A large maker of 1/12 scale radio-controlled cars needs a replacement steering servo that fits its cars unchanged. We supply that maker and renew our terms with it every year, so bought parts must be common trade types that a second source can deliver.

The car's receiver holds the motor driver and the position control. Through a five-way, 2.0 mm PH plug it drives a brushed motor on two lines and reads a 5 kΩ potentiometer on three. The car runs outdoors in dust and grit, but not under water. Its sprung servo saver takes knocks at the wheels.

We mould small plastic parts. Our moulds hold ±0.055 mm as routine, and assembly is by hand with bench presses.

| Need | Target or limit |
|---|---|
| Yearly volume | 300,000 |
| Supply | 6 V, 5.7 W at stall |
| Stall torque | 0.26 N·m, or 17 N on a 15 mm horn |
| Speed, unloaded | 60° in 0.10 s or less |
| Driven travel | ±90°, with stops beyond it |
| Duty | steady steering at a third of stall torque, brief stalls |
| Mass with lead | 25 g at most |
| Chassis opening | 36.5 × 15.7 mm, entered from above |
| Depth below chassis plate | 21 mm at most |
| Fixing | four grommets on 42.6 × 7.4 mm, for 4.5 mm holes, slipped in endways through 2.9 mm throats |
| Output | 25-tooth, 5.9 mm spline for a horn hub 4 mm deep with a 2.2 mm tapping screw |
| Shaft position | 5.9 mm from the opening's centre, toward the lead end; tip 13.7 mm above the plate |
| Lead | leaves low at the shaft end, reaches 130 mm |

# The design

The opening fixes the plan. I take a body of 36 × 15.2 mm, which leaves 0.25 mm a side. The shaft's place and tip height are given too, so the freedom lies in what I stack inside and how far it hangs below the plate.

**Motor and ratio**

At 6 V and 5.7 W the motor may draw 0.95 A. A standard N20 can, 12 × 10 × 15 mm and wound to 6.3 Ω, draws just that and gives about 2.2 mN·m at stall and 21,500 rpm free. To reach 0.26 N·m at 70% efficiency I need 0.26 / (0.0022 × 0.7) = 169:1. I settle on 170:1. Free speed is then 6 × 21,500 / 170.1 = 758°/s, or 0.08 s for 60°.

The motor stands upright. Upwards, the stack is 0.8 mm of floor, 0.3 of room, 0.9 for the motor's tail, 15 of can and 0.8 of deck, so the gears start at z = 17.8. They need 8.8 mm up to the ceiling, and the roof adds 1. With the spline's tip at 32.3, the plate falls at 18.6. A stronger 22 mm can would add 7 mm and hang 25.6 mm below the plate, against a limit of 21. Laying the small motor flat would save depth that nobody asks for. It would also need a crown gear, whose mesh depth moves with that gear's own end float.

**Four stages on two pins**

Three stages would need 5.5:1 each. With 9 teeth on the last pinion that means a 50-tooth wheel, 25 mm across at module 0.5, in a case 15.2 wide. Four stages fit: 9:41 and 10:42 at module 0.3, 9:30 at 0.4 and 9:24 at 0.5. The largest wheel is 13 mm over its tips. Even so I scallop the cover's walls for the wheels, down to about 0.7 mm beside the output wheel.

A pin for every gear would run out of length. After pins at x = -2.5 and -10.15, another one 7.65 further on would stand in the end wall. So gears 1 and 3 share the centre pin. Gear 2 turns on the second pin, only 0.4 mm off the motor's axis, and the motor pinion has to live underneath it. I put that pin in a small tower on the deck, with the pinion in its foot, and make gear 2's hub hollow to cover the tower.

Pinions of 9 and 10 teeth would be undercut without help; even at a 25° pressure angle the limit is about 11. All four get a positive profile shift.

At stall the last mesh carries 260 N·mm / 6.1 mm = 43 N along the pitch circle, or 48 N square to the flanks. Over a 2.85 mm face at module 0.5, with a form factor a little over 0.4, the roots see about 70 MPa. That is past acetal's yield of about 65 MPa, so gear 3 and the output gear are PA6-GF30. Gears 1 and 2 stay below 50 MPa by estimate and are acetal. The motor pinion is brass, because it must grip a 1 mm knurled shaft with little wall around it.

**The output shaft's neck**

Gear 3's wheel has a tip radius of 6.125 mm, on a centre distance of 8.4. That leaves 2.275 mm to the output axis, and a 6 mm shaft would foul it. I neck the shaft to 4.2 mm there, which clears by 0.175. Torsion in the neck is 16 × 260 / (π × 4.2³) = 18 MPa, and bending adds up to 16. Together that is √(16² + 3 × 18²) = 35 MPa, against about 100 for moist filled nylon. It bears a stall; fatigue at the fillets is to be tested.

The shaft runs in plain bearings: a 6 mm journal in the cover and the 4.2 mm shank in the deck. At stall the upper one takes at most about 23 N from the link and 22 N from the mesh. On 6 × 1.35 mm that is 5.6 MPa, which greased plastic bears; its wear in grit is to be tested. I give both 0.12 mm of play. Shaft and bore may each be 0.04 out, and the nylon may swell by 0.03, which leaves 0.01. At our routine ±0.055 mm the shaft could bind, so the moulds' steel has to be corrected after the first shots.

The stop is a lug on the output wheel, pointing toward the lead when centred. On the other side it would run into gear 3. It meets two ribs in the cover at ±98°, 8° past the driven travel.

**Case**

A cup and lid would bury either the motor or the gears, so the case has three parts. The middle one carries the deck, and every axis is located in that one moulding. The top cover has the chassis tabs, and the bottom cover closes the motor chamber. All three are PBT-GF30, which takes up little water and so keeps the gear centres where the mould puts them. Four 1.6 × 20 mm screws pass up from below and form over 4 mm of thread in the top cover. Lips at both seams help to keep grease in and grit out.

At 300,000 a year all plastic parts are injection moulded. Walls get draft, and the middle case is cored from both sides of its deck. The sensor's snap hooks are reached through windows in the deck, which saves slides. Only the output gear needs slides, two of them, for its neck. The pinion is turned and hobbed from bar.

The gear pins are bought hardened needle rollers of 1.2 mm. Filled PBT could crack round a plain press fit over our moulding band, so each socket in the middle case is clear of its pin and grips it by three small crush ribs. Similar ribs hold the motor and the sensor. A foam pad under the motor is squeezed from 1.5 to 1.0 mm and keeps it up against the deck.

**Sensor and lead**

The potentiometer sits under the deck on the output axis, and its flats enter a slot in the output gear. It reads the shaft itself, so nearly all the train's play lies inside the control loop. Two cores of the ribbon feed the motor, with 100 nF across its tags, and three go to the sensor. No wire moves in use. A soft relief, moulded onto the ribbon, is caught in a notch of the end wall.

**Assembly**

The relief is moulded onto the ribbon. The pins are pressed in, with an anvil under the second one, because its socket's floor is only 0.45 mm thick. The pinion is pressed onto the motor with the motor's tail supported behind the shaft. All soldering is done on the bench. Motor, sensor and relief then go in from below, and gears 1 and 2 from above. Gear 3's wheel is trapped in the output shaft's neck, so these two are meshed from the side and lowered together. Covers and screws follow, and the plug comes last. The same four screws open it for service.

**Check against the brief**

- Volume: the processes suit it, with the shaped parts moulded apart from a bar-turned pinion and a die-cut pad. The rate of hand assembly is to be tested.
- Stall power: met at the nominal 6.3 Ω, 6 × 0.95 = 5.7 W. Nothing is spare, so the winding's tolerance must be agreed.
- Torque: 0.26 N·m and 17 N by calculation, with no margin. The 70% efficiency is to be tested; if it is lower, the ratio must rise.
- Speed: 0.08 s by calculation, to be tested.
- Travel: met, with stops at ±98°.
- Duty: to be tested for heat, as the motor sits in closed plastic, and for how many stalls the last stage survives.
- Mass: estimated at 21 g, to be weighed.
- Opening: the body fits. The soft relief stands out 4.7 mm, so the servo goes in tipped, lead end first; to be tried in a chassis.
- Depth: met, 18.6 mm.
- Fixing and shaft position: met in plan, with 4.5 mm holes on 42.6 × 7.4 mm, 2.9 mm throats and the shaft at 5.9 mm. Its tip is 13.7 mm above the tabs' undersides; the buyer must say how far the grommets lift these, and the tabs move up to suit.
- Spline: 4.3 mm stands clear for the 4 mm hub, with a 1.75 mm hole for the 2.2 mm screw. Draft takes the 5.9 mm down to about 5.8 at the tip, so the horn's fit is to be tested.
- Lead: met; 190 mm less some 35 inside leaves about 155.
- Plug and sensor: five-way PH and 5 kΩ, as asked. The order of the lines is for the buyer to confirm.
- Trade parts: to be confirmed. They are common types, but a second source must also offer this motor winding and the second pin's length of 6.6 +0/-0.1 mm.
- Moulding band: missed at the journals, gear bores and pin sockets, which need ±0.035 to ±0.04 mm, and at the places of the axes, which need ±0.03; so the steel must be corrected. Even then, at the small end of its band, a 1.22 mm socket in the cover would be 0.015 mm tight on the centre pin. Both of the cover's pin sockets are therefore 1.24 mm wide, which leaves 1.24 - 0.035 - 1.2 = 0.005 mm clear and may add a little free play at the horn. The seat of the motor's nose, 4.02 mm wide, needs corrected steel too, and at ±0.035 mm it could still be 4 - (4.02 - 0.035) = 0.015 mm tight on a full 4 mm nose. It must grow to 4.04 mm, which isn't drawn yet, and be tested. The meshes should keep contact with centres 0.1 mm apart, the first one only just; to be tested.
- Dust: to be tested. There are no seals, so water will get in.

Some weak spots stay open. Free play at the horn is an estimated 2.3 to 2.8°, more under side load; I have to ask the buyer whether the car can live with it. The second pin is steadied over only 0.5 mm at its top, where the pressure at stall is to be worked out. There is no slip clutch, so repeated stalls will tire the last stage; the receiver's time limit on them must be settled.

design.py (build123d, millimetres) builds the pieces and their assembly, and ends with product, the parts list, where each made piece names the folder of its shop programs. Its other words: bodies: what moves as one, the first standing still; joins: how the copies of a body hold; joints: a tree, each at 0 in the pose drawn; flexible: thin and springy; stops: copies that meet at the end of a range; couples: gears, screws, belts and cables; cables: drawn only; order: each copy with the way it comes from, and how far; show: about six seconds of the product at work; stands: false if it is held, hung or bolted down; mounted: what a wall, door or bench holds; part_of: the larger machine; in_place: wound, tied or threaded where it sits; yearly: how many are made in a year; spec: the ratings, loads, sizes and flows of such a product; drives: what moves each axis; tools: tool points with their payload; tolerances: datums, sizes and fits that matter, by piece. Part 1 of 2:

FILE: design.py
"""Five-wire steering servo of the 25 g class: motor, four spur stages and a potentiometer in a three-part case."""

import bisect
import math
from collections import namedtuple

from build123d import *


# Case
CASE_L, CASE_W, CORNER_R, EDGE_R, BLEND_R = 36, 15.2, 1.2, 0.3, 0.15
LOWER_SEAM, UPPER_SEAM = 1.4, 15.7
SHOULDER_Z, LEDGE_Z, TOP_Z = 24.4, 27.3, 27.6
LEDGE_X, LEDGE_STEP = (-9.8, 9.4), 0.7
COVER_LEAN = 0.3  # draft of the top cover's walls, from the seam to the ledge
CROWN_W, CROWN_X, CROWN_FOOT_X, CROWN_FOOT_Z, CROWN_LEAN = 12.7, (-14.4, 13.4), (-16.7, 16), 24, 0.1
PANEL_X, RIM_W, RIM_H = (-11.8, -3.3), 0.6, 0.45
GATE_X, DIMPLE_D, DIMPLE_DEPTH, GATE_D = -6.4, 2.8, 0.25, 0.9
BOSS_D, BOSS_H = 12, 0.4
TAB_L, TAB_W, TAB_Z, TAB_T, TAB_R = 48.7, 14.5, 18.6, 1.9, 0.9
MOUNT_PITCH, MOUNT_D, THROAT_W = (42.6, 7.4), 4.5, 2.9
RECESS_R, RECESS_DEPTH = 1.55, 0.6
COVER_WALL, ROOF, CASE_WALL, POCKET_WALL, THIN_WALL, RIB = 1.5, 1, 1.5, 2, 0.8, 0.9
DECK_Z, DECK_T, POCKET_Z, WELL, WELL_R = 17.8, 2, 2.6, (16, 9.3), 3
LIP_H, LEAD_IN, ROOT_R, PLAY = 0.9, 0.3, 0.3, 0.05
DRAFT, LEAST_DRAFT, SHUT_OFF = 1, 0.6, 3

# Case screws
SCREW_D, SCREW_L, SCREW_PITCH, HEAD_D, HEAD_H = 1.6, 20, 0.5, 2.8, 0.5
SCREW_GRID, CLEAR_D, PILOT_D, PILOT_TOP = (32.2, 11.4), 1.9, 1.45, 23
POST_R, CHAMBER_POST_R = 1.7, 2.1

# Gear train, 170:1, greased. Moulded teeth are thickened by a 25 degree flank and a shift on each pinion; the backlash comes off the wheels.
# The contact ratios are 1.34, 1.37, 1.30 and 1.24, and stay above 1 with the centres 0.1 apart. At stall the roots bear 30 to 49 MPa in acetal and
# 66 to 74 MPa in filled nylon, a third of that at the rated torque. Knocks at the wheels are taken by the car's sprung servo saver.
Stage = namedtuple("Stage", "module centres pinion wheel shift pinion_d wheel_d")  # counts of teeth, the pinion's shift, diameters over the tips
STAGES = [Stage(0.3, 7.25, 9, 41, 0.45, 3.5, 12.15),
          Stage(0.3, 7.65, 10, 42, 0.15, 3.7, 12.75),
          Stage(0.4, 7.65, 9, 30, 0.2, 4.55, 12.25),
          Stage(0.5, 8.4, 9, 24, 0.3, 5.75, 13)]
PRESSURE_ANGLE, BACKLASH, ROOT_CLEARANCE = 25, 0.05, 0.25  # the last in modules
FACES, PINION_L = (0.8, 1.1, 2.1, 2.85), 1.5  # width in mesh, stage by stage; length of the motor's pinion
WHEEL_GAP, END_FLOAT, DECK_GAP = 0.35, 0.15, 0.2  # thrust faces bear before wheels that overlap can touch
GEAR_PLAY, TIP_ROOM, GEAR_RIM, GEAR_WEB, HUB_D, THRUST_D = 0.04, 0.2, 0.9, 1.4, 7.7, 3
GATE_RING_1, GATE_RING_2, GATE_SINK = 2.7, 4.2, (1.2, 0.2)  # radii of the gates under gears 1 and 2; each lies in a recess

# Gear pins, pressed into blind sockets of the deck and steadied by those of the top cover
PIN_D, CENTRE_PIN_L, SECOND_PIN_L, PIN_TOP = 1.2, 11.8, 6.6, 26.8
PIN_PRESS, PIN_PLAY, PIN_SLOT = 0.04, 0.04, 0.12  # the press is on the sockets' crush ribs, at their deep end
CENTRE_BOSS_D, SECOND_BOSS_D, SOCKET_TOP = 3.4, 2.7, 27.05
TOWER_D, TOWER_FOOT_D = 3.8, 5.6
PIN_POSITION, PIN_BAND, JOURNAL_BAND = 0.06, [-0.035, 0.035], [-0.04, 0.04]  # the moulds' steel is corrected to these after the first shots

# Output shaft, with the standard 25T servo spline of 5.9 mm
OUTPUT_X = 5.9
SPLINE_TEETH, SPLINE_D, SPLINE_ROOT_D, SPLINE_TOP, SPLINE_CHAMFER = 25, 5.9, 5.4, 32.3, 0.45
HORN_HOLE_D, HORN_RECESS_D, HORN_RECESS_DEPTH = 1.75, 3, 0.25
HORN_HOLE_DEPTH, HORN_R = 6, 15  # HORN_R is the arm of the car's horn
JOURNAL_D, SHANK_D, JOURNAL_PLAY, COLLAR_D, SADDLE_D = 6, 4.2, 0.12, 7.8, 6.4  # plain bearings in cover and deck, with room for the nylon to swell
TRAVEL, STOP_ANGLE = 90, 98  # the controller's range ends short of the stops
LUG_X, LUG_ANGLE, LUG_H, STOP_T = 4.1, 36, 2, 1.4

# Motor, a standard N20 (12 x 10 x 15, 5 g) wound for 6 V: 6.3 ohm and 2.5 mN m/A; with its capacitor and pad
MOTOR_D, MOTOR_FLATS, MOTOR_L, MOTOR_SHAFT_D, SHAFT_L = 12, 10, 15, 1, 2.3
NOSE_D, NOSE_H, TAIL_D, TAIL_H, TAG, TAG_Y = 4, 0.6, 5, 0.9, (1.6, 0.3, 0.9), 3.4
ARMATURE, COMMUTATOR = (3.8, -10, -1.5), (1.2, -13.5)  # radius, and z from the front face
MOTOR_RPM, MOTOR_STALL, FREE_AMPS, STALL_AMPS, VOLTS, EFFICIENCY = 21500, 0.0022, 0.06, 0.95, 6, 0.7
MOTOR_PLAY, NOSE_PLAY, END_ROOM, MOTOR_GRIP = 0.1, 0.02, 0.45, (4.4, 6)  # round the can; round its nose; beyond its shaft; spacing and length of the crush ribs
PAD, PAD_SQUEEZE = (3, 4, 1.5), 1 / 3  # foam, as cut
PINION_BORE_D, PINION_LEAD_IN = 0.95, 0.2  # pressed over the shaft's knurl, which is drawn plain
CAPACITOR, CAPACITOR_LEAD_D, CAPACITOR_PITCH, CAPACITOR_LEG = (2, 4, 3.6), 0.4, 2.5, 1.6

# Potentiometer and its hooks
POT_W, POT_H, POT_SHAFT_D, POT_FLATS, POT_SHAFT_L, POT_FLAT_L = 9.5, 5.6, 2.5, 1.8, 6, 5.8
POT_TAG, POT_TAG_X, POT_TAG_PITCH, WIPER_DISC = (0.3, 1, 2.6), 1.5, 2.5, (3.7, -3.6, -1.2)
HOOK_W, BARB, BARB_H, LATCH_PLAY = 3.4, 0.3, 1.3, 0.15
CRUSH_R, CRUSH = (0.1, 0.2), 0.05  # crush ribs take the play out of its body and its shaft, and out of the motor

# The lead, one bonded ribbon up to the fan, and the strain relief that is moulded onto it
LEAD_Z, CORE_D, LEAD_L, LEAD_RUN, CORE_GRAMS = 2.8, 0.8, 190, 1, 1.4  # it runs straight past the relief; a core weighs so much a metre
RELIEF_FLANGE, RELIEF_TIP_X, RELIEF_ROOT, RELIEF_TIP = (1.2, 6.5, 4.8), 22.7, (5.6, 2.6), (4.8, 1.9)
NOTCH, RELIEF_COLLAR, PINCH = (5.4, 2 * (LEAD_Z - LOWER_SEAM)), (0.9, 7.2), 0.6
COLOURS = ["#161414", "#b3202c", "#d8cdd2", "#cf9a22", "#dd7c28"]  # black, red, white, yellow, orange
# The ribbon's middle (x, y, z) and its lean from upright, round a loose knot; then where each core fans out to the plug
RIBBON = [(28, -1.8, 2.8, -55), (30.3, -6.2, 2, -15), (29.7, -14.9, 2.6, 0), (29.6, -23.6, 3.3, -5), (27.8, -34.3, 5.4, 0),
          (27.3, -41.1, 5.1, -5), (26.5, -45.8, 3.3, -15), (22, -50.6, 1.8, -40), (14.5, -52.4, 1.8, -35), (9.8, -50.9, 2.1, 0),
          (6.7, -46.7, 2.4, 20), (6.2, -39.8, 3.2, 15), (9.1, -32.2, 4.7, 0), (14.2, -25.3, 6.3, -20), (21.4, -20.3, 7.2, -35),
          (27.3, -20.9, 7.4, -45), (32.6, -22.6, 4.6, -20), (32.8, -28.2, 2.4, 35), (29.2, -35.3, 1.4, 75), (24.1, -43.5, 2.4, 90)]
RIBBON_STEPS = 60
FAN = [(21.6, -52.2, 4.3), (20, -52.3, 4.5), (18.9, -52, 4.3), (17.4, -51.4, 4.3), (15.4, -50.2, 4.3)]

# Plug: JST PH, five ways at 2.0 mm
PLUG_PITCH, PLUG_L, PLUG_W, PLUG_TOP, PLUG_UNDER = 2, 6.85, 10.2, 0.85, 2
PLUG_FLANGE, PLUG_FOOT, PLUG_RIB, PLUG_PIN_HOLE = (11.8, 0.9, 2.4), 3.2, (0.7, 5.9, 0.45), 0.8
CONTACT, CONTACT_SHEET, CONTACT_BACK, CONTACT_GAP = (1.5, 5.7, 2.08), 0.15, 0.6, 0.45
LANCE, LANCE_Y = (0.7, 1.2, 0.4), -3.4
PLUG = Location((15.2, -56, PLUG_FOOT), (0, 0, -26))


def lean(height, angle=LEAST_DRAFT):
    return height * math.tan(math.radians(angle))


Teeth = namedtuple("Teeth", "count module shift thinning tip root z0 z1 phase")


def involute(angle):
    return math.tan(angle) - angle


def pair(stage, pinion_z, wheel_z, wheel_phase=0.5):
    """The two toothings of a stage, each between two heights; the wheel's shift makes up the centre distance."""
    pressure, count, clearance = math.radians(PRESSURE_ANGLE), stage.pinion + stage.wheel, ROOT_CLEARANCE * stage.module
    working = math.acos(stage.module * count / 2 * math.cos(pressure) / stage.centres)
    shifts = (involute(working) - involute(pressure)) * count / 2 / math.tan(pressure)
    pinion_r, wheel_r = stage.pinion_d / 2, stage.wheel_d / 2
    return (Teeth(stage.pinion, stage.module, stage.shift, 0, pinion_r, stage.centres - wheel_r - clearance, *pinion_z, 0),
            Teeth(stage.wheel, stage.module, shifts - stage.shift, BACKLASH, wheel_r, stage.centres - pinion_r - clearance, *wheel_z, wheel_phase))


# Levels of the gear train, from the deck up; each pinion overhangs its wheel, or the wheel its pinion
FIRST_Z = DECK_Z + DECK_GAP
SECOND_Z = FIRST_Z + FACES[0] + WHEEL_GAP
FOURTH_Z = SECOND_Z + FACES[1] + WHEEL_GAP
THIRD_Z = FOURTH_Z + FACES[3] + WHEEL_GAP
MOTOR_PINION, WHEEL_1 = pair(STAGES[0], (DECK_Z, DECK_Z + PINION_L), (FIRST_Z, FIRST_Z + FACES[0]), 0)
PINION_1, WHEEL_2 = pair(STAGES[1], (WHEEL_1.z1, FOURTH_Z - PLAY), (SECOND_Z, SECOND_Z + FACES[1]))
PINION_2, WHEEL_3 = pair(STAGES[2], (THIRD_Z - WHEEL_GAP, THIRD_Z + FACES[2]), (THIRD_Z, THIRD_Z + FACES[2] + TIP_ROOM))
PINION_3, OUTPUT_WHEEL = pair(STAGES[3], (FOURTH_Z, THIRD_Z), (SECOND_Z + PLAY, FOURTH_Z + FACES[3]))

# Thrust faces; each gear is drawn PLAY above the one that it rests on
TOWER_TOP, SADDLE_TOP, WEB_3_TOP = PINION_2.z0 - GEAR_RIM - PLAY, OUTPUT_WHEEL.z0 - PLAY, WHEEL_3.z0 + GEAR_RIM
CENTRE_BOSS_Z, SECOND_BOSS_Z, COLLAR_Z = WEB_3_TOP + END_FLOAT - 2 * PLAY, PINION_2.z1 + END_FLOAT - PLAY, OUTPUT_WHEEL.z1 + END_FLOAT - PLAY

# Places that follow from the sizes
CENTRE_PIN_X = OUTPUT_X - STAGES[3].centres
SECOND_PIN_X, MOTOR_X = CENTRE_PIN_X - STAGES[1].centres, CENTRE_PIN_X - STAGES[0].centres
MOTOR_Z, POT_Z, CHAMBER_TOP, FLOOR, CEILING = DECK_Z - THIN_WALL, DECK_Z - DECK_T, UPPER_SEAM - COVER_WALL, THIN_WALL, TOP_Z - ROOF
SHANK_Z, NECK_TOP, SLOT_TOP = POT_Z + WHEEL_GAP, WHEEL_3.z1 + WHEEL_GAP, POT_Z + POT_SHAFT_L + END_ROOM
WELL_X = MOTOR_X - TAIL_D / 2 - END_ROOM
PAD_X, PAD_Z = WELL_X - PAD[0] / 2, MOTOR_Z - MOTOR_L - (1 - PAD_SQUEEZE) * PAD[2]
END_WALL_X = CASE_L / 2 - CASE_WALL + lean(CHAMBER_TOP - LOWER_SEAM)  # inner face of the end wall, at the rim
RELIEF_NECK_X = END_WALL_X - CASE_L / 2 - PLAY
HOOK_X, HOOK_Z = POT_W / 2 + PLAY, POT_Z - POT_H - LATCH_PLAY
WIRE_Z = (FLOOR + MOTOR_Z - MOTOR_L) / 2
BORE_TOP = TOP_Z + BOSS_H - BLEND_R
CONTACT_UNDER = CONTACT[2] - PLUG_PIN_HOLE / 2 - CONTACT_SHEET
WAYS = [PLUG_PITCH * (2 - k) for k in range(len(COLOURS))]
ABOVE, BELOW = [0, 0, 1], [0, 0, -1]
UP, DOWN = (Align.CENTER, Align.CENTER, Align.MIN), (Align.CENTER, Align.CENTER, Align.MAX)


def level(z):
    return Plane.XY.offset(z)


def polar(radius, angle):
    return radius * math.cos(math.radians(angle)), radius * math.sin(math.radians(angle))


def gear_outline(teeth):
    """Involute teeth with round roots, the first tooth phase pitches past +x."""
    pressure = math.radians(PRESSURE_ANGLE)
    base, tip, root = teeth.module * teeth.count / 2 * math.cos(pressure), teeth.tip, teeth.root
    foot, pitch = max(base, root + teeth.module / 3), 360 / teeth.count
    thickness = math.pi / 2 + 2 * teeth.shift * math.tan(pressure) - teeth.thinning / teeth.module

    def half_angle(radius):
        return math.degrees(thickness / teeth.count + involute(pressure) - involute(math.acos(min(base / radius, 1))))

    radii = [foot + (tip - foot) * share for share in (0, 0.15, 0.4, 0.7, 1)]
    with BuildSketch(mode=Mode.PRIVATE) as outline:
        with BuildLine():
            for angle in ((k + teeth.phase) * pitch for k in range(teeth.count)):
                rising, falling = ([polar(r, angle + side * half_angle(r)) for r in radii] for side in (-1, 1))
                Spline(*rising)
                Line(rising[-1], falling[-1])
                Spline(*falling[::-1])
                ThreePointArc(falling[0], polar(root, angle + pitch / 2), polar(foot, angle + pitch - half_angle(foot)))
        make_face()
    return outline.sketch


def toothing(teeth, entry=None):
    """A toothed ring; entry is the chamfer (in from the tips, down from the top) that leads the mating wheel into it."""
    with BuildPart(mode=Mode.PRIVATE) as ring:
        with BuildSketch(level(teeth.z0)):
            add(gear_outline(teeth))
        extrude(amount=teeth.z1 - teeth.z0)
        if entry:
            inward, down = entry
            add(turned([(teeth.tip - inward, teeth.z1), (teeth.tip + inward, teeth.z1 - 2 * down), (teeth.tip + inward, teeth.z1)]), mode=Mode.SUBTRACT)
    return ring.part


def flatted(diameter, flats, rotation=0):
    """A circle with two flats, which face along y until it is turned."""
    with BuildSketch(mode=Mode.PRIVATE) as outline:
        Circle(diameter / 2)
        Rectangle(2 * diameter, flats, rotation=rotation, mode=Mode.INTERSECT)
    return outline.sketch


def plan(inset, post_r):
    """The case's outline drawn in by inset, less the four corners round the screws."""
    with BuildSketch(mode=Mode.PRIVATE) as outline:
        Rectangle(CASE_L - 2 * inset, CASE_W - 2 * inset)
        with GridLocations(SCREW_GRID[0] + CASE_W / 2, SCREW_GRID[1] + CASE_W / 2, 2, 2):
            RectangleRounded(CASE_W / 2 + 2 * post_r, CASE_W / 2 + 2 * post_r, post_r, mode=Mode.SUBTRACT)
        fillet([v for v in outline.vertices() if abs(v.X) > CASE_L / 2 - inset - 0.001 or abs(v.Y) > CASE_W / 2 - inset - 0.001], BLEND_R)
    return outline.sketch


def turned(corners, x=0, y=0):
    """A round body about the upright through (x, y), from its corners (radius, z) or (radius, z, rounding)."""
    with BuildPart(mode=Mode.PRIVATE) as body:
        with BuildSketch(Plane.XZ) as section:
            Polygon(*[corner[:2] for corner in corners], align=None)
            for corner in corners:
                if len(corner) > 2:
                    fillet(section.vertices().sort_by_distance(corner[:2])[0], corner[2])
        revolve(axis=Axis.Z)
    return Pos(x, y) * body.part


def socket(diameter, mouth, floor, x=0, y=0, lead_in=LEAD_IN):
    """A round hole from z = mouth to z = floor, with a lead-in."""
    step = math.copysign(lead_in, floor - mouth)
    return turned([(0, mouth), (diameter / 2 + lead_in, mouth), (diameter / 2, mouth + step), (diameter / 2, floor), (0, floor)], x, y)


def crush_ribs(spacing, gap, z0, z1, x=0, rotation=0):
    """Four tapered ribs, two on each side of a part that is gap wide; they bite deepest at z1."""
    section = [(0, z0), (CRUSH_R[0], z0), (CRUSH_R[1], z1), (0, z1)]
    return [Pos(x, 0) * Rot(0, 0, rotation) * turned(section, sx * spacing / 2, sy * (gap / 2 + CRUSH_R[1] - CRUSH)) for sx in (-1, 1) for sy in (-1, 1)]


def pin_socket(mouth, floor, x):
    """A blind hole that is clear of its gear pin, and three tapered crush ribs that grip it; they bite deepest at the floor."""
    bore_r, mouth_r, rib_r = (PIN_D + GEAR_PLAY) / 2, PIN_D / 2 + LEAD_IN, CRUSH_R[1]
    rib = [(0, floor), (rib_r, floor), (rib_r - PIN_PRESS / 2, mouth), (0, mouth)]
    with BuildPart(mode=Mode.PRIVATE) as hole:
        with BuildSketch(level(floor)):
            Circle(bore_r)
        extrude(amount=mouth - floor)
        add([turned(rib, *polar((PIN_D - PIN_PRESS) / 2 + rib_r, angle)) for angle in (60, 180, 300)], mode=Mode.SUBTRACT)
        add(turned([(0, mouth), (mouth_r, mouth), (0, mouth - mouth_r)]))
    return Pos(x, 0) * hole.part


def screw_places():
    return [(sx * SCREW_GRID[0] / 2, sy * SCREW_GRID[1] / 2) for sx in (-1, 1) for sy in (-1, 1)]


def roof_cuts(drop):
    """What the two slopes take off the top cover, seen from the side."""
    end, sky = CASE_L / 2, TOP_Z + 1
    with BuildSketch(mode=Mode.PRIVATE) as outline:
        step_x = LEDGE_X[0] + drop
        Polygon((-end, SHOULDER_Z - drop), (step_x - PLAY, LEDGE_Z - LEDGE_STEP - 0.65 * drop), (step_x, LEDGE_Z - drop), (step_x, sky), (-end, sky), align=None)
        Polygon((end, SHOULDER_Z - drop), (end, sky), (LEDGE_X[1], sky), (LEDGE_X[1], LEDGE_Z - drop), align=None)
    return outline.sketch


def crown(inset):
    """The raised middle of the roof, or the room under it."""
    with BuildPart(mode=Mode.PRIVATE) as body:
        for z, (x0, x1), width in ((CROWN_FOOT_Z, CROWN_FOOT_X, CROWN_W + 2 * CROWN_LEAN), (TOP_Z, CROWN_X, CROWN_W)):
            with BuildSketch(level(z - inset)), Locations(((x0 + x1) / 2, 0)):
                Rectangle(x1 - x0 - 2 * inset, width - 2.6 * inset)
        loft()
    return body.part


def gear_room():
    """The inside of the top cover, with its screw posts standing in the corners."""
    with BuildPart(mode=Mode.PRIVATE) as room:
        with BuildSketch(level(UPPER_SEAM)):
            add(plan(COVER_WALL, POST_R))
        with BuildSketch(level(LEDGE_Z - ROOF)):
            add(plan(COVER_WALL + 0.8 * COVER_LEAN, POST_R + 0.1))
        loft()
        with BuildSketch(Plane.XZ):
            add(roof_cuts(ROOF + 0.2))
        extrude(amount=CASE_W, both=True, mode=Mode.SUBTRACT)
        with BuildPart():
            add(crown(ROOF))
            for z, post_r in ((CROWN_FOOT_Z - ROOF, POST_R + 0.2), (TOP_Z, POST_R + 0.3)):
                with BuildSketch(level(z)):
                    add(plan(COVER_WALL, post_r))
            loft(mode=Mode.INTERSECT)
        # The walls are scalloped for the wheels
        for wheel, x in ((WHEEL_2, SECOND_PIN_X), (WHEEL_3, CENTRE_PIN_X), (OUTPUT_WHEEL, OUTPUT_X)):
            radius, top = wheel.tip + TIP_ROOM, wheel.z1 + WHEEL_GAP
            add(turned([(0, DECK_Z), (radius + lean(top - DECK_Z), DECK_Z), (radius, top), (0, top)], x))
        # Rebate for the deck
        with BuildSketch(level(UPPER_SEAM)):
            add(plan(THIN_WALL, POST_R - 0.05))
        with BuildSketch(level(DECK_Z)):
            add(plan(THIN_WALL + lean(DECK_Z - UPPER_SEAM, DRAFT), POST_R - 0.02))
        loft()
    return room.part


def make_top_cover():
    with BuildPart() as cover:
        # Walls; the ends stand upright under the tabs, where the core forms them
        tab_lean = COVER_LEAN * (TAB_Z - UPPER_SEAM) / (LEDGE_Z - UPPER_SEAM)
        for z, end_lean, side_lean in ((UPPER_SEAM, 0, 0), (TAB_Z, 0, tab_lean), (LEDGE_Z, COVER_LEAN, COVER_LEAN)):
            with BuildSketch(level(z)):
                RectangleRounded(CASE_L - 2 * end_lean, CASE_W - 2 * side_lean, CORNER_R)
        loft(ruled=True)
        with BuildSketch(Plane.XZ):
            add(roof_cuts(0))
        extrude(amount=CASE_W, both=True, mode=Mode.SUBTRACT)
        roof = [e for e in cover.edges() if e.bounding_box().min.Z > SHOULDER_Z - EDGE_R]
        fillet([e for e in roof if abs(e.center().Y) > CROWN_W / 2 or abs(e.center().X) > CASE_L / 2 - CORNER_R], EDGE_R)
        with BuildPart() as raised:
            add(crown(0))
            fillet([e for e in raised.edges() if e.center().Z > CROWN_FOOT_Z + EDGE_R and abs(e.center().X) > CROWN_X[1] - EDGE_R], BLEND_R)
        # Panel with its rim and gate dimple, and the boss round the shaft
        with BuildSketch(level(TOP_Z)), Locations((sum(PANEL_X) / 2, 0)):
            Rectangle(PANEL_X[1] - PANEL_X[0], CROWN_W)
            RectangleRounded(PANEL_X[1] - PANEL_X[0] - 2 * RIM_W, CROWN_W - 2 * RIM_W, RIM_W / 2, mode=Mode.SUBTRACT)
        extrude(amount=RIM_H)
        dimple_r, dimple_z = DIMPLE_D / 2, TOP_Z - DIMPLE_DEPTH
        add(turned([(GATE_D / 2, TOP_Z), (GATE_D / 2 + BLEND_R, dimple_z), (dimple_r - DIMPLE_DEPTH, dimple_z, EDGE_R), (dimple_r, TOP_Z)], GATE_X), mode=Mode.SUBTRACT)
        with BuildSketch(level(TOP_Z)), Locations((OUTPUT_X, 0)):
            Circle(BOSS_D / 2)
        extrude(amount=BOSS_H, taper=10)
        fillet([e for e in cover.edges() if e.bounding_box().min.Z > TOP_Z + BOSS_H - PLAY], BLEND_R)
        # Tabs with four open slots for the chassis screws
        with BuildPart() as tabs:
            with BuildSketch(level(TAB_Z)) as outline:
                RectangleRounded(TAB_L, TAB_W, TAB_R)
                with GridLocations(*MOUNT_PITCH, 2, 2):
                    Circle(MOUNT_D / 2, mode=Mode.SUBTRACT)
                with GridLocations(TAB_L, MOUNT_PITCH[1], 2, 2):
                    Rectangle(TAB_L - MOUNT_PITCH[0], THROAT_W, mode=Mode.SUBTRACT)
                fillet([v for v in outline.vertices() if abs(v.X) > MOUNT_PITCH[0] / 2 and abs(v.Y) < (MOUNT_PITCH[1] + MOUNT_D) / 2], EDGE_R)
            extrude(amount=TAB_T)
            fillet(tabs.faces().sort_by(Axis.Z)[-1].edges(), BLEND_R)
        add(gear_room(), mode=Mode.SUBTRACT)
        # Thrust collar and stops hang from the ceiling, clear of gear 3
        with BuildSketch(level(COLLAR_Z + TIP_ROOM)), Locations((OUTPUT_X, 0)):
            for side, behind in ((-1, Align.MAX), (1, Align.MIN)):
                Rectangle(CASE_W / 2 + EDGE_R, STOP_T, rotation=side * (STOP_ANGLE + LUG_ANGLE / 2), align=(Align.MIN, behind))
        extrude(amount=CEILING - COLLAR_Z - TIP_ROOM)
        with BuildSketch(level(COLLAR_Z)), Locations((OUTPUT_X, 0)):
            Circle(COLLAR_D / 2)
        extrude(amount=CEILING - COLLAR_Z)
        with BuildSketch(level(COLLAR_Z)), Locations((CENTRE_PIN_X, 0)):
            Circle(WHEEL_3.tip + TIP_ROOM)
        extrude(amount=NECK_TOP - COLLAR_Z, mode=Mode.SUBTRACT)
        # Pin bosses; that of the centre pin reaches down into gear 3, and the other's socket is a short slot along the line of centres
        for x, boss_d, z in ((CENTRE_PIN_X, CENTRE_BOSS_D, CENTRE_BOSS_Z), (SECOND_PIN_X, SECOND_BOSS_D, SECOND_BOSS_Z)):
            with BuildSketch(level(z)), Locations((x, 0)):
                Circle(boss_d / 2)
            extrude(amount=CEILING - z)
        add(socket(PIN_D + PIN_PLAY, CENTRE_BOSS_Z, SOCKET_TOP, CENTRE_PIN_X), mode=Mode.SUBTRACT)
        for z, play in ((SECOND_BOSS_Z, LEAD_IN + PIN_PLAY), (SECOND_BOSS_Z + LEAD_IN / 2, PIN_PLAY), (SOCKET_TOP, PIN_PLAY)):
            with BuildSketch(level(z)), Locations((SECOND_PIN_X, 0)):
                SlotCenterToCenter(PIN_SLOT, PIN_D + play)
        loft(ruled=True, mode=Mode.SUBTRACT)
        bore_r, top = (JOURNAL_D + JOURNAL_PLAY) / 2, TOP_Z + BOSS_H
        add(turned([(0, COLLAR_Z), (bore_r + LEAD_IN, COLLAR_Z), (bore_r + PLAY, COLLAR_Z + LEAD_IN), (bore_r, NECK_TOP), (bore_r, BORE_TOP), (bore_r + BLEND_R, top), (0, top)], OUTPUT_X), mode=Mode.SUBTRACT)
        # Pilot holes for the case screws
        for x, y in screw_places():
            add(turned([(0, UPPER_SEAM), (CLEAR_D / 2, UPPER_SEAM), (PILOT_D / 2, UPPER_SEAM + SCREW_PITCH), (PILOT_D / 2 - lean(PILOT_TOP - UPPER_SEAM), PILOT_TOP), (0, PILOT_TOP)], x, y), mode=Mode.SUBTRACT)
    return cover.part


def make_middle_case():
    with BuildPart() as case:
        for z, inset in ((LOWER_SEAM, lean(UPPER_SEAM - LOWER_SEAM)), (UPPER_SEAM, 0)):
            with BuildSketch(level(z)):
                RectangleRounded(CASE_L - 2 * inset, CASE_W - 2 * inset, CORNER_R)
        loft()
        # The deck rises into the top cover and locates it
        deck_lean = lean(DECK_Z - UPPER_SEAM, DRAFT)
        for z, inset in ((UPPER_SEAM, 0), (DECK_Z - LEAD_IN, deck_lean), (DECK_Z, deck_lean + LEAD_IN / 2)):
            with BuildSketch(level(z)):
                add(plan(THIN_WALL + PLAY + inset, POST_R + PLAY + inset))
        loft(ruled=True)
        # Lower chamber
        for z, inset in ((LOWER_SEAM, -lean(CHAMBER_TOP - LOWER_SEAM)), (CHAMBER_TOP, 0)):
            with BuildSketch(level(z)):
                add(plan(CASE_WALL + inset, CHAMBER_POST_R + inset))
        loft(mode=Mode.SUBTRACT)
        # Motor pocket, with the boss of the centre pin on its wall; its flats key the can and its ribs grip it
        pocket_end = MOTOR_X + MOTOR_FLATS / 2 + POCKET_WALL + MOTOR_PLAY
        with BuildSketch(level(CHAMBER_TOP)), Locations((pocket_end, 0)):
            Rectangle(pocket_end + CASE_L / 2 - THIN_WALL, CASE_W - 2 * THIN_WALL, align=(Align.MAX, Align.CENTER))
        extrude(amount=CHAMBER_TOP - POCKET_Z, dir=(0, 0, -1), taper=LEAST_DRAFT)
        for z, inset in ((CHAMBER_TOP, 0), (POT_Z, deck_lean)):
            with BuildSketch(level(z)):
                add(plan(THIN_WALL + COVER_WALL + inset, POST_R + COVER_WALL + inset))
                with Locations((pocket_end + inset, 0)):
                    Rectangle(CASE_L, CASE_W, align=(Align.MAX, Align.CENTER), mode=Mode.SUBTRACT)
        loft(mode=Mode.SUBTRACT)
        with BuildSketch(level(POT_Z)), Locations((CENTRE_PIN_X, 0)):
            Circle(CENTRE_BOSS_D / 2)
        extrude(amount=POT_Z - (PIN_TOP - CENTRE_PIN_L - COVER_WALL), dir=(0, 0, -1), taper=DRAFT)
        # The pocket's mouth is wider than the chamber, and runs out through the side walls to the rim
        mouth_play = MOTOR_PLAY + lean(MOTOR_Z - POCKET_Z)
        rim_play = mouth_play + LEAD_IN + lean(POCKET_Z - LOWER_SEAM)
        for z, play in ((LOWER_SEAM, rim_play), (POCKET_Z, mouth_play + LEAD_IN), (POCKET_Z + 2 * LEAD_IN, mouth_play), (MOTOR_Z, MOTOR_PLAY)):
            with BuildSketch(level(z)), Locations((MOTOR_X, 0)):
                add(flatted(MOTOR_D + 2 * play, MOTOR_FLATS + 2 * play, 90))
        loft(ruled=True, mode=Mode.SUBTRACT)
        add(crush_ribs(MOTOR_GRIP[0], MOTOR_FLATS, MOTOR_Z - MOTOR_GRIP[1], MOTOR_Z, MOTOR_X, 90))
        # Tower for the second pin, open toward gear 1
        foot_r, tower_r, foot_top = TOWER_FOOT_D / 2, TOWER_D / 2, MOTOR_PINION.z1 + END_ROOM + THIN_WALL
        with BuildPart():
            add(turned([(0, DECK_Z), (foot_r, DECK_Z), (foot_r - PLAY, foot_top, ROOT_R), (tower_r, foot_top, ROOT_R), (tower_r - PLAY, TOWER_TOP, BLEND_R), (0, TOWER_TOP)], SECOND_PIN_X))
            add(gear_1_room(), mode=Mode.SUBTRACT)
        add(pinion_room(), mode=Mode.SUBTRACT)
        add(pin_socket(TOWER_TOP, PIN_TOP - SECOND_PIN_L, SECOND_PIN_X), mode=Mode.SUBTRACT)
        # Gear 1 runs on a boss, which holds its wheel clear of the deck
        with BuildSketch(level(DECK_Z)), Locations((CENTRE_PIN_X, 0)):
            Circle(THRUST_D / 2)
        extrude(amount=DECK_GAP - PLAY)
        add(pin_socket(WHEEL_1.z0 - PLAY, PIN_TOP - CENTRE_PIN_L, CENTRE_PIN_X), mode=Mode.SUBTRACT)
        # The output gear stands on a saddle, open toward gear 1, and its shank runs in saddle and deck
        with BuildSketch(level(DECK_Z)), Locations((OUTPUT_X, 0)):
            Circle(SADDLE_D / 2)
            with Locations((-SADDLE_D / 4, 0)):
                Rectangle(SADDLE_D, SADDLE_D, align=(Align.MAX, Align.CENTER), mode=Mode.SUBTRACT)
        extrude(amount=SADDLE_TOP - DECK_Z)
        add(socket(SHANK_D + JOURNAL_PLAY, SADDLE_TOP, POT_Z, OUTPUT_X), mode=Mode.SUBTRACT)
        # Pocket that guides and keys the potentiometer, slit for the two hooks that hold it up; its ribs grip it
        with BuildPart():
            with BuildSketch(level(POT_Z)), Locations((OUTPUT_X, 0)):
                Rectangle(2 * (HOOK_X + POCKET_WALL + MOTOR_PLAY), CASE_W - 2 * THIN_WALL - 2 * EDGE_R)
            extrude(amount=POT_Z - POCKET_Z, dir=(0, 0, -1), taper=LEAST_DRAFT)
            mouth_x = HOOK_X + lean(POT_Z - POCKET_Z)
            for z, half in ((POCKET_Z, mouth_x + LEAD_IN), (POCKET_Z + 2 * LEAD_IN, mouth_x), (POT_Z, HOOK_X)):
                with BuildSketch(level(z)), Locations((OUTPUT_X, 0)):
                    RectangleRounded(2 * half, 2 * half, ROOT_R)
                    Rectangle(CASE_L, HOOK_W + 2 * (RIB + LEAD_IN + half - HOOK_X))
            loft(ruled=True, mode=Mode.SUBTRACT)
        add(crush_ribs(2 * POT_W / 3, POT_W, POT_Z - POT_H, POT_Z, OUTPUT_X))
        barb_x, tip_z = POT_W / 2 - BARB, HOOK_Z - BARB_H
        add(hook_pair([(HOOK_X, POT_Z), (HOOK_X, HOOK_Z), (barb_x, HOOK_Z), (barb_x, HOOK_Z - BARB), (HOOK_X + TIP_ROOM, tip_z),
                       (HOOK_X + THIN_WALL - PLAY, tip_z), (HOOK_X + THIN_WALL + PLAY, POT_Z - ROOT_R), (HOOK_X + THIN_WALL + PLAY + ROOT_R, POT_Z)]))
        add(hook_windows(), mode=Mode.SUBTRACT)
        # Notch for the strain relief
        with BuildSketch(Plane.YZ.offset(END_WALL_X - 1)), Locations((0, LEAD_Z)):
            Trapezoid(NOTCH[0] + 2 * PLAY, NOTCH[1], 90 - DRAFT)
        extrude(amount=CASE_WALL + 1, mode=Mode.SUBTRACT)
        # Screw holes, cored from both ends
        middle, taper = (LOWER_SEAM + UPPER_SEAM) / 2, lean((UPPER_SEAM - LOWER_SEAM) / 2)
        for x, y in screw_places():
            add(turned([(0, LOWER_SEAM), (CLEAR_D / 2 + taper / 2, LOWER_SEAM), (CLEAR_D / 2 - taper / 2, middle), (CLEAR_D / 2 + taper / 2, UPPER_SEAM), (0, UPPER_SEAM)], x, y), mode=Mode.SUBTRACT)
    return case.part


def gear_1_room():
    radius = WHEEL_1.tip + TIP_ROOM - PLAY
    return turned([(0, DECK_Z), (radius, DECK_Z), (radius + lean(TOWER_TOP - DECK_Z), TOWER_TOP), (0, TOWER_TOP)], CENTRE_PIN_X)


def pinion_room():
    """The deck's seat for the motor's nose, and the room for the pinion in the tower's foot."""
    nose_r, room_r, top = (NOSE_D + NOSE_PLAY) / 2, MOTOR_PINION.tip + TIP_ROOM, MOTOR_PINION.z1 + END_ROOM
    return turned([(0, MOTOR_Z), (nose_r + LEAD_IN, MOTOR_Z), (nose_r, MOTOR_Z + LEAD_IN / 2), (nose_r, DECK_Z), (room_r + PLAY, DECK_Z), (room_r, top), (0, top)], MOTOR_X)


def hook_pair(section):
    """A section on each side of the potentiometer, as wide as the hooks, which widen toward their roots."""
    with BuildPart(mode=Mode.PRIVATE) as pair:
        with BuildSketch(Plane.XZ):
            Polygon(*section, align=None)
            mirror(about=Plane.YZ)
        extrude(amount=HOOK_W, both=True)
        with BuildSketch(Plane.YZ), Locations((0, DECK_Z)):
            Trapezoid(HOOK_W, DECK_Z - HOOK_Z + BARB_H, 90 - SHUT_OFF, rotation=180, align=(Align.CENTER, Align.MIN))
        extrude(amount=POT_W, both=True, mode=Mode.INTERSECT)
    return Pos(OUTPUT_X, 0) * pair.part


def hook_windows():
    """The mould reaches the hooks' barbs through the deck."""
    return hook_pair([(HOOK_X, HOOK_Z), (HOOK_X, DECK_Z), (HOOK_X - RIB - lean(DECK_Z - HOOK_Z, SHUT_OFF), DECK_Z), (HOOK_X - RIB, HOOK_Z)])


def make_bottom_cover():
    with BuildPart() as cover:
        with BuildSketch(level(LOWER_SEAM)):
            RectangleRounded(CASE_L, CASE_W, CORNER_R)
        extrude(amount=LOWER_SEAM, dir=(0, 0, -1), taper=DRAFT)
        fillet(cover.faces().sort_by(Axis.Z)[0].edges(), BLEND_R)
        # Corner recesses for the screw heads
        with BuildSketch():
            Rectangle(CASE_L + 1, CASE_W + 1)
            add(plan(-1, RECESS_R), mode=Mode.SUBTRACT)
        extrude(amount=RECESS_DEPTH, mode=Mode.SUBTRACT)
        # Lip that enters the middle case, broken at the motor and at the strain relief
        inset, post_r = CASE_L / 2 - END_WALL_X + PLAY, CHAMBER_POST_R
        with BuildPart():
            for z, chamfer_in in ((LOWER_SEAM, 0), (LOWER_SEAM + LIP_H - LEAD_IN, lean(LIP_H, DRAFT)), (LOWER_SEAM + LIP_H, LEAD_IN / 2)):
                with BuildSketch(level(z)):
                    add(plan(inset + chamfer_in, post_r + chamfer_in))
            loft(ruled=True)
            with BuildSketch(level(LOWER_SEAM)):
                with Locations((END_WALL_X, 0)):
                    Rectangle(2 * (RELIEF_COLLAR[0] + COVER_WALL), RELIEF_COLLAR[1] + TIP_ROOM)
                with Locations((MOTOR_X, 0)):
                    Rectangle(2 * (MOTOR_X - PAD_X) + PAD[0] + 2 * TIP_ROOM, CASE_W)
            extrude(amount=LIP_H, mode=Mode.SUBTRACT)
        with BuildSketch(level(LOWER_SEAM)):
            add(plan(inset + COVER_WALL, post_r + COVER_WALL))
        extrude(amount=LIP_H, mode=Mode.SUBTRACT)
        # Well for the wires, within the lip and 0.3 clear of the motor's tail and tags, with a bay for the pad
        with BuildSketch(level(LOWER_SEAM)), Locations((WELL_X, 0)):
            RectangleRounded(*WELL, WELL_R, align=(Align.MIN, Align.CENTER))
        extrude(amount=LOWER_SEAM - FLOOR, dir=(0, 0, -1), taper=20, mode=Mode.SUBTRACT)
        with BuildSketch(level(PAD_Z)), Locations((PAD_X + END_ROOM / 2, 0)):
            Rectangle(PAD[0] + END_ROOM + TIP_ROOM, PAD[1] + TIP_ROOM)
        extrude(amount=LOWER_SEAM - PAD_Z, mode=Mode.SUBTRACT)
        with Locations(level(LOWER_SEAM)), GridLocations(*SCREW_GRID, 2, 2):
            Hole(CLEAR_D / 2, LOWER_SEAM)
    return cover.part


def pin_bore(bottom, top):
    """A gear's bore, with a lead-in at the end that goes onto the pin."""
    return socket(PIN_D + GEAR_PLAY, bottom, top)


def gate_sinks(radius, z):
    """Three recesses in a wheel's underside, which keep the stubs of its gates clear of what lies below."""
    with BuildPart(mode=Mode.PRIVATE) as sinks:
        with BuildSketch(level(z)), PolarLocations(radius, 3):
            Circle(GATE_SINK[0] / 2)
        extrude(amount=GATE_SINK[1])
    return sinks.part


def make_gear_1():
    with BuildPart() as gear:
        add(toothing(WHEEL_1))
        add(toothing(PINION_1, (LEAD_IN, LEAD_IN)))
        add(pin_bore(WHEEL_1.z0, PINION_1.z1), mode=Mode.SUBTRACT)
        add(gate_sinks(GATE_RING_1, WHEEL_1.z0), mode=Mode.SUBTRACT)
    return gear.part


def make_gear_2():
    hub_r, hollow_r, seat_z = HUB_D / 2, TOWER_FOOT_D / 2 + TIP_ROOM, TOWER_TOP + PLAY
    with BuildPart() as gear:
        add(toothing(WHEEL_2))
        add(toothing(PINION_2, (LEAD_IN, LEAD_IN / 2)))
        # The hollow hub covers the tower and runs on its top
        add(turned([(0, WHEEL_2.z1), (hub_r + ROOT_R, WHEEL_2.z1), (hub_r, WHEEL_2.z1 + ROOT_R / 2, ROOT_R / 2), (hub_r - PLAY, PINION_2.z0, ROOT_R), (0, PINION_2.z0)]))
        add(turned([(0, WHEEL_2.z0), (hollow_r + LEAD_IN, WHEEL_2.z0), (hollow_r, WHEEL_2.z0 + LEAD_IN), (hollow_r - PLAY, seat_z, ROOT_R), (0, seat_z)]), mode=Mode.SUBTRACT)
        add(pin_bore(seat_z, PINION_2.z1), mode=Mode.SUBTRACT)
        add(gate_sinks(GATE_RING_2, WHEEL_2.z0), mode=Mode.SUBTRACT)
    return gear.part


def make_gear_3():
    rim_r = WHEEL_3.root - GEAR_RIM
    with BuildPart() as gear:
        add(toothing(PINION_3))
        add(toothing(WHEEL_3))
        # The wheel is dished for the cover's pin boss
        add(turned([(0, WHEEL_3.z1), (0, WEB_3_TOP), (rim_r - PLAY, WEB_3_TOP, ROOT_R), (rim_r, WHEEL_3.z1)]), mode=Mode.SUBTRACT)
        add(pin_bore(PINION_3.z0, WEB_3_TOP), mode=Mode.SUBTRACT)
    return gear.part


def make_output_gear():
    wheel, journal_top, shank_r = OUTPUT_WHEEL, TOP_Z + BOSS_H - PLAY, SHANK_D / 2
    with BuildPart() as gear:
        # Spline, chamfered for the horn
        with BuildSketch(level(journal_top)):
            pitch = 360 / SPLINE_TEETH
            flanks = ((SPLINE_ROOT_D, -0.42), (SPLINE_D, -0.14), (SPLINE_D, 0.14), (SPLINE_ROOT_D, 0.42))
            Polygon(*[polar(d / 2, (k + share) * pitch) for k in range(SPLINE_TEETH) for d, share in flanks], align=None)
        extrude(amount=SPLINE_TOP - journal_top, taper=LEAST_DRAFT)
        add(turned([(SPLINE_ROOT_D / 2 - 2 * PLAY, SPLINE_TOP), (JOURNAL_D / 2, SPLINE_TOP - SPLINE_CHAMFER), (JOURNAL_D / 2, SPLINE_TOP)]), mode=Mode.SUBTRACT)
        # Shank, neck that clears gear 3, and journal
        add(turned([(0, SHANK_Z), (shank_r - TIP_ROOM, SHANK_Z), (shank_r, SHANK_Z + LEAD_IN), (shank_r, wheel.z0, TIP_ROOM), (JOURNAL_D / 2, wheel.z0), (JOURNAL_D / 2, wheel.z1),
                    (shank_r, wheel.z1, WHEEL_GAP), (shank_r, NECK_TOP, WHEEL_GAP), (JOURNAL_D / 2, NECK_TOP + PLAY), (JOURNAL_D / 2, journal_top), (0, journal_top)]))
        # Wheel; its teeth run on below the mesh as a stiffening, with their tips taken back for gear 1
        stub_r, rim_r, web_z = wheel.tip - TIP_ROOM, wheel.root - GEAR_RIM, wheel.z1 - GEAR_WEB
        add(toothing(wheel))
        add(turned([(stub_r, wheel.z0), (stub_r, FOURTH_Z - TIP_ROOM), (wheel.tip + TIP_ROOM, FOURTH_Z + TIP_ROOM), (wheel.tip + TIP_ROOM, wheel.z0)]), mode=Mode.SUBTRACT)
        add(turned([(SADDLE_D / 2, wheel.z0), (SADDLE_D / 2 + PLAY, web_z, ROOT_R), (rim_r - PLAY, web_z, ROOT_R), (rim_r, wheel.z0)]), mode=Mode.SUBTRACT)
        # Stop lug
        with BuildSketch(level(wheel.z1)):
            with BuildLine():
                corner = LUG_X * math.tan(math.radians(LUG_ANGLE / 2))
                back = CenterArc((0, 0), wheel.root - BLEND_R, -LUG_ANGLE / 2, LUG_ANGLE)
                Polyline(back @ 1, (LUG_X, corner), (LUG_X, -corner), back @ 0)
            make_face()
        extrude(amount=LUG_H)
        # Slot that grips the flats of the potentiometer's shaft
        for z, play in ((SHANK_Z, 2 * LEAD_IN), (SHANK_Z + LEAD_IN, 2 * PLAY), (SLOT_TOP, PLAY / 2)):
            with BuildSketch(level(z)):
                add(flatted(POT_SHAFT_D + play, POT_FLATS + play))
        loft(ruled=True, mode=Mode.SUBTRACT)
        add(crush_ribs(POT_FLATS / 2, POT_FLATS, SHANK_Z + 2 * LEAD_IN, SLOT_TOP))
        # Hole for the horn's 2.2 mm tapping screw
        recess_z, floor_z = SPLINE_TOP - HORN_RECESS_DEPTH, SPLINE_TOP - HORN_HOLE_DEPTH
        add(turned([(0, SPLINE_TOP), (HORN_RECESS_D / 2, SPLINE_TOP), (HORN_RECESS_D / 2 - PLAY, recess_z), (HORN_HOLE_D / 2, recess_z),
                    (HORN_HOLE_D / 2 - lean(HORN_HOLE_DEPTH), floor_z), (0, floor_z)]), mode=Mode.SUBTRACT)
    return gear.part


def make_motor_pinion():
    with BuildPart() as pinion:
        add(toothing(MOTOR_PINION._replace(z0=0, z1=PINION_L), (LEAD_IN, LEAD_IN)))
        add(socket(PINION_BORE_D, 0, PINION_L, lead_in=PINION_LEAD_IN), mode=Mode.SUBTRACT)
    return pinion.part


def make_motor_pad():
    """Holds the motor up against the deck; drawn as cut, and squeezed once the case is shut."""
    with BuildPart() as pad:
        with BuildSketch():
            RectangleRounded(*PAD[:2], 2 * EDGE_R)
        extrude(amount=PAD[2])
    return pad.part


def ribbon_section(thickness=CORE_D):
    with BuildSketch(mode=Mode.PRIVATE) as outline:
        SlotOverall((len(COLOURS) - 1) * CORE_D + thickness, thickness)
    return outline.sketch


def ribbon_planes():
    """Planes square to the ribbon, from the relief round the knot to the fan; their x runs across the cores."""
    rows = [(RELIEF_TIP_X + LEAD_RUN, 0, LEAD_Z, -90), *RIBBON]
    middle = Edge.make_spline([row[:3] for row in rows], tangents=[(1, 0, 0), (Vector(FAN[2]) - Vector(RIBBON[-2][:3])).normalized()], scale=False)
    marks, planes = [middle.param_at_point(row[:3]) for row in rows], []
    for place in (step / RIBBON_STEPS for step in range(RIBBON_STEPS + 1)):
        k = bisect.bisect(marks, place, 1, len(rows) - 1)
        tilt = rows[k - 1][3] + (rows[k][3] - rows[k - 1][3]) * (place - marks[k - 1]) / (marks[k] - marks[k - 1])
        way = middle % place
        upright = way.cross(Vector(ABOVE).cross(way))
        planes.append(Plane(middle @ place, x_dir=-upright.rotate(Axis((0, 0, 0), way), -tilt), z_dir=way))
    return planes


def make_ribbon():
    """In the relief's coordinates. Outside the relief it is drawn as the web between its cores, and the cores as cables."""
    start, tip = RELIEF_NECK_X - RELIEF_COLLAR[0], RELIEF_TIP_X - CASE_L / 2
    with BuildPart() as ribbon:
        for x0, x1, thickness in ((start, tip, CORE_D), (tip, tip + LEAD_RUN, CORE_D / 2)):
            with BuildSketch(Plane.YZ.offset(x0)):
                add(ribbon_section(thickness))
            extrude(amount=x1 - x0)
        for plane in ribbon_planes():
            with BuildSketch(Pos(-CASE_L / 2, 0, -LEAD_Z) * plane.location):
                add(ribbon_section(CORE_D / 2))
        loft()
    return ribbon.part

def make_strain_relief():
    """Along x from the case's end face, about the middle of the ribbon."""
    with BuildPart() as relief:
        with BuildSketch(Plane.YZ):
            RectangleRounded(*RELIEF_FLANGE[1:], EDGE_R)
        extrude(amount=RELIEF_FLANGE[0])
        for x, size in ((RELIEF_FLANGE[0], RELIEF_ROOT), (RELIEF_TIP_X - CASE_L / 2, RELIEF_TIP)):
            with BuildSketch(Plane.YZ.offset(x)):
                RectangleRounded(*size, 2 * EDGE_R)
        loft()
        # Neck, which the bottom cover pinches, and collar, which takes a pull on the lead to the wall
        with BuildSketch(Plane.YZ):
            Rectangle(NOTCH[0], NOTCH[1] + PINCH)
        extrude(amount=RELIEF_NECK_X)
        with BuildSketch(Plane.YZ.offset(RELIEF_NECK_X)):
            Rectangle(RELIEF_COLLAR[1], NOTCH[1])
        extrude(amount=-RELIEF_COLLAR[0])
        with BuildSketch(Plane.YZ):
            add(ribbon_section())
        extrude(amount=RELIEF_TIP_X, both=True, mode=Mode.SUBTRACT)
    return relief.part


def make_motor_can():
    """Front face on z = 0, shaft up, flats facing along x."""
    with BuildPart() as can:
        with BuildSketch():
            add(flatted(MOTOR_D, MOTOR_FLATS, 90))
        extrude(amount=-MOTOR_L)
        chamfer(can.faces().sort_by(Axis.Z)[-1].edges(), LEAD_IN)
        Cylinder(NOSE_D / 2, NOSE_H, align=UP)
        with Locations((0, 0, -MOTOR_L)):
            Cylinder(TAIL_D / 2, TAIL_H, align=DOWN)
            with GridLocations(0, 2 * TAG_Y, 1, 2):
                Box(*TAG, align=DOWN)
        add(rotor(0.005, TIP_ROOM), mode=Mode.SUBTRACT)
    return can.part


def rotor(play, gap):
    """Shaft, commutator and armature, or the room that they turn in."""
    shaft_r, armature_r, commutator_r = MOTOR_SHAFT_D / 2 + play, ARMATURE[0] + gap, COMMUTATOR[0] + gap
    z0, z1, z2, z3 = -MOTOR_L - gap, COMMUTATOR[1] - gap, ARMATURE[1] - gap, ARMATURE[2] + gap
    return turned([(0, z0), (shaft_r, z0), (shaft_r, z1), (commutator_r, z1), (commutator_r, z2), (armature_r, z2), (armature_r, z3), (shaft_r, z3),
                   (shaft_r, SHAFT_L, BLEND_R), (0, SHAFT_L)])


def make_motor_rotor():
    with BuildPart() as shaft:
        add(rotor(0, 0))
    return shaft.part


def make_capacitor():
    """Beside the motor, in the motor's coordinates; its leads run to the two tags."""
    x, z, tag_side = MOTOR_FLATS / 2 + POCKET_WALL + CAPACITOR[0] / 2 + END_ROOM, WIRE_Z - MOTOR_Z, TAG_Y - (TAG[1] + CAPACITOR_LEAD_D) / 2
    with BuildPart() as capacitor:
        with Locations((x, 0, z + CAPACITOR_LEG)):
            Box(*CAPACITOR, align=UP)
        fillet(capacitor.edges(), 0.4 * CAPACITOR[0])
        for side in (-1, 1):
            y, top = side * CAPACITOR_PITCH / 2, z + 2 * CAPACITOR_LEG
            with BuildLine():
                FilletPolyline((x, y, top), (x, y, z), (x - CAPACITOR_LEG, y, z), (TAIL_D / 2, side * tag_side, z), (-TAG[0] / 2, side * tag_side, z), radius=1.5 * CAPACITOR_LEAD_D)
            with BuildSketch(Plane((x, y, top))):
                Circle(CAPACITOR_LEAD_D / 2)
            sweep()
    return capacitor.part


def wiper(play):
    """The potentiometer's shaft with the disc that carries its wiper."""
    shaft_r, disc_r, floor, top = POT_SHAFT_D / 2 + play, WIPER_DISC[0] + play, WIPER_DISC[1] - play, WIPER_DISC[2] + play
    return turned([(0, floor), (disc_r, floor), (disc_r, top), (shaft_r, top), (shaft_r, POT_SHAFT_L - LEAD_IN), (shaft_r - LEAD_IN, POT_SHAFT_L), (0, POT_SHAFT_L)])


def make_pot_body():
    """Mounting face on z = 0, shaft up."""
    with BuildPart() as body:
        with BuildSketch():
            RectangleRounded(POT_W, POT_W, 2 * EDGE_R)
        extrude(amount=-POT_H)
        with Locations((POT_TAG_X, 0, -POT_H)), GridLocations(0, POT_TAG_PITCH, 1, 3):
            Box(*POT_TAG, align=DOWN)
        add(wiper(0.03), mode=Mode.SUBTRACT)
    return body.part


def make_pot_shaft():
    with BuildPart() as shaft:
        add(wiper(0))
        with Locations((0, 0, POT_SHAFT_L)), GridLocations(0, POT_FLATS + POT_SHAFT_D, 1, 2):
            Box(POT_SHAFT_D, POT_SHAFT_D, POT_FLAT_L, align=DOWN, mode=Mode.SUBTRACT)
    return shaft.part


def needle(length):
    with BuildPart() as pin:
        Cylinder(PIN_D / 2, length, align=DOWN)
        chamfer(pin.edges().filter_by(GeomType.CIRCLE), PIN_D / 10)
    return pin.part


def make_centre_pin():
    return needle(CENTRE_PIN_L)


def make_second_pin():
    return needle(SECOND_PIN_L)


def make_case_screw():
    """Low head with a cross recess, bearing on z = 0."""
    shank_r, head_r = SCREW_D / 2, HEAD_D / 2
    with BuildPart() as screw:
        add(turned([(0, HEAD_H), (head_r, HEAD_H, EDGE_R), (head_r, 0), (shank_r, 0), (shank_r, SCREW_PITCH - SCREW_L), (shank_r - LEAD_IN, -SCREW_L), (0, -SCREW_L)]))
        for plane in (Plane.XZ, Plane.YZ):
            with BuildSketch(plane):
                Polygon((-shank_r, HEAD_H), (-SCREW_D / 6, -HEAD_H / 2), (SCREW_D / 6, -HEAD_H / 2), (shank_r, HEAD_H), align=None)
            extrude(amount=SCREW_D / 8, both=True, mode=Mode.SUBTRACT)
    return screw.part


def make_plug_housing():
    """Rear face on y = 0, mating toward -y, the header's pins on z = 0."""
    rear = (Align.CENTER, Align.MAX, Align.MAX)
    with BuildPart() as housing:
        with Locations((0, 0, PLUG_TOP)):
            Box(PLUG_W, PLUG_L, PLUG_TOP + PLUG_UNDER, align=rear)
            Box(*PLUG_FLANGE, align=rear)
            Box(PLUG_W, PLUG_FLANGE[1], PLUG_TOP + PLUG_FOOT, align=rear)
        fillet(housing.edges().filter_by(Axis.Y), BLEND_R)
        # Polarising ribs
        with BuildSketch(level(PLUG_TOP)):
            with GridLocations(2 * PLUG_PITCH, 0, 2, 1):
                Rectangle(*PLUG_RIB[:2], align=rear[:2])
            Rectangle(2 * PLUG_PITCH, PLUG_FLANGE[1], align=rear[:2])
        extrude(amount=PLUG_RIB[2], taper=15)
        with BuildSketch(Plane.XZ), Locations(*[(x, 0) for x in WAYS]):
            Rectangle(PLUG_PIN_HOLE, PLUG_PIN_HOLE)
        extrude(amount=PLUG_L, mode=Mode.SUBTRACT)
        # Cavities and latch windows
        with Locations(*[(x, 0, CONTACT[2] - CONTACT_UNDER + PLAY / 2) for x in WAYS]):
            Box(CONTACT[0] + PLAY, CONTACT_BACK + CONTACT[1] + PLAY, CONTACT[2] + PLAY, align=rear, mode=Mode.SUBTRACT)
        with Locations(*[(x, LANCE_Y + PLAY, -CONTACT_UNDER) for x in WAYS]):
            Box(LANCE[0] + LEAD_IN, LANCE[1] + 2 * LEAD_IN, PLUG_UNDER, align=rear, mode=Mode.SUBTRACT)
    return housing.part


def make_contact():
    with BuildPart() as contact:
        with BuildSketch(Plane.XZ.offset(CONTACT_BACK)), Locations((0, CONTACT[2] / 2 - CONTACT_UNDER)):
            Rectangle(CONTACT[0], CONTACT[2])
            Rectangle(CONTACT[0] - 2 * CONTACT_SHEET, CONTACT[2] - 2 * CONTACT_SHEET, mode=Mode.SUBTRACT)
        extrude(amount=CONTACT[1])
        with BuildSketch(Plane.XZ.offset(CONTACT_BACK + CONTACT[1] / 2)), Locations((0, CONTACT[2] / 2 - CONTACT_UNDER)), GridLocations((CONTACT[0] + CONTACT_GAP) / 2, 0, 2, 1):
            Rectangle((CONTACT[0] - CONTACT_GAP) / 2, CONTACT[2])
        extrude(amount=CONTACT[1] / 3)
        with BuildSketch(Plane.YZ):
            Polygon((LANCE_Y, -CONTACT_UNDER), (LANCE_Y - LANCE[1], -CONTACT_UNDER), (LANCE_Y, -CONTACT_UNDER - LANCE[2]), align=None)
        extrude(amount=LANCE[0] / 2, both=True)
    return contact.part


def core_path(index):
    """Points and directions of one core, from its tag through the strain relief and the knot to its contact."""
    across, along = (index - 2) * CORE_D, Vector(1, 0, 0)
    if index < 2:
        y = (2 * index - 1) * (TAG_Y + TAG[1] / 2 + CORE_D / 2)
        floor_z = LOWER_SEAM + CORE_D / 2 + PLAY
        path = [((MOTOR_X, y, WIRE_Z), along), ((MOTOR_X + MOTOR_D / 2, y, WIRE_Z), along), ((OUTPUT_X - HOOK_X, y, floor_z), along), ((OUTPUT_X + POT_W / 2, across, floor_z), along)]
    else:
        x, y, z = OUTPUT_X + POT_TAG_X + (POT_TAG[0] + CORE_D) / 2, (index - 3) * POT_TAG_PITCH, POT_Z - POT_H - POT_TAG[2]
        path = [((x, y, z + POT_TAG[2] / 2), Vector(BELOW)), ((x, y, z), Vector(BELOW))]
    path += [((END_WALL_X - 2 * RELIEF_COLLAR[0], across, LEAD_Z), along), ((RELIEF_TIP_X + LEAD_RUN, across, LEAD_Z), along)]
    path += [(plane.origin + plane.x_dir * across, plane.z_dir) for plane in ribbon_planes()[1:]]
    mouth, crimp = ((PLUG * Pos(WAYS[index], y)).position for y in (0, -CONTACT_BACK - CONTACT[1] / 3))
    path += [(FAN[index], (mouth - path[-1][0]).normalized()), (mouth, (crimp - mouth).normalized()), (crimp, (crimp - mouth).normalized())]
    return [["case", [round(v, 2) for v in point], [round(v, 2) for v in way]] for point, way in path]


if __name__ == "__main__":
    screw, contact = make_case_screw(), make_contact()
    motor, pot, lead = Location((MOTOR_X, 0, MOTOR_Z)), Location((OUTPUT_X, 0, POT_Z)), Location((CASE_L / 2, 0, LEAD_Z))
    assembly = Compound(children=[
        Location((0, 0, 0)) * make_middle_case(),  # Middle case-1
        Location((0, 0, 0)) * make_top_cover(),  # Top cover-1
        Location((0, 0, 0)) * make_bottom_cover(),  # Bottom cover-1
        Location((OUTPUT_X, 0, 0)) * make_output_gear(),  # Output gear-1
        Location((CENTRE_PIN_X, 0, 0)) * make_gear_3(),  # Third gear-1
        Location((SECOND_PIN_X, 0, 0)) * make_gear_2(),  # Second gear-1
        Location((CENTRE_PIN_X, 0, 0)) * make_gear_1(),  # First gear-1
        Location((MOTOR_X, 0, MOTOR_PINION.z0)) * make_motor_pinion(),  # Motor pinion-1
        Location((CENTRE_PIN_X, 0, PIN_TOP)) * make_centre_pin(),  # Centre pin-1
        Location((SECOND_PIN_X, 0, PIN_TOP)) * make_second_pin(),  # Second pin-1
        motor * make_motor_can(),  # Motor can-1
        motor * make_motor_rotor(),  # Motor rotor-1
        motor * make_capacitor(),  # Capacitor-1
        pot * make_pot_body(),  # Potentiometer body-1
        pot * make_pot_shaft(),  # Potentiometer shaft-1
        Location((PAD_X, 0, PAD_Z)) * make_motor_pad(),  # Motor pad-1
        lead * make_strain_relief(),  # Strain relief-1
        lead * make_ribbon(),  # Ribbon-1
        *[Location((x, y, RECESS_DEPTH), (180, 0, 0)) * screw for x, y in screw_places()],  # Case screw
        PLUG * make_plug_housing(),  # Plug housing-1
        *[PLUG * Pos(x, 0) * contact for x in WAYS],  # Plug contact
    ])
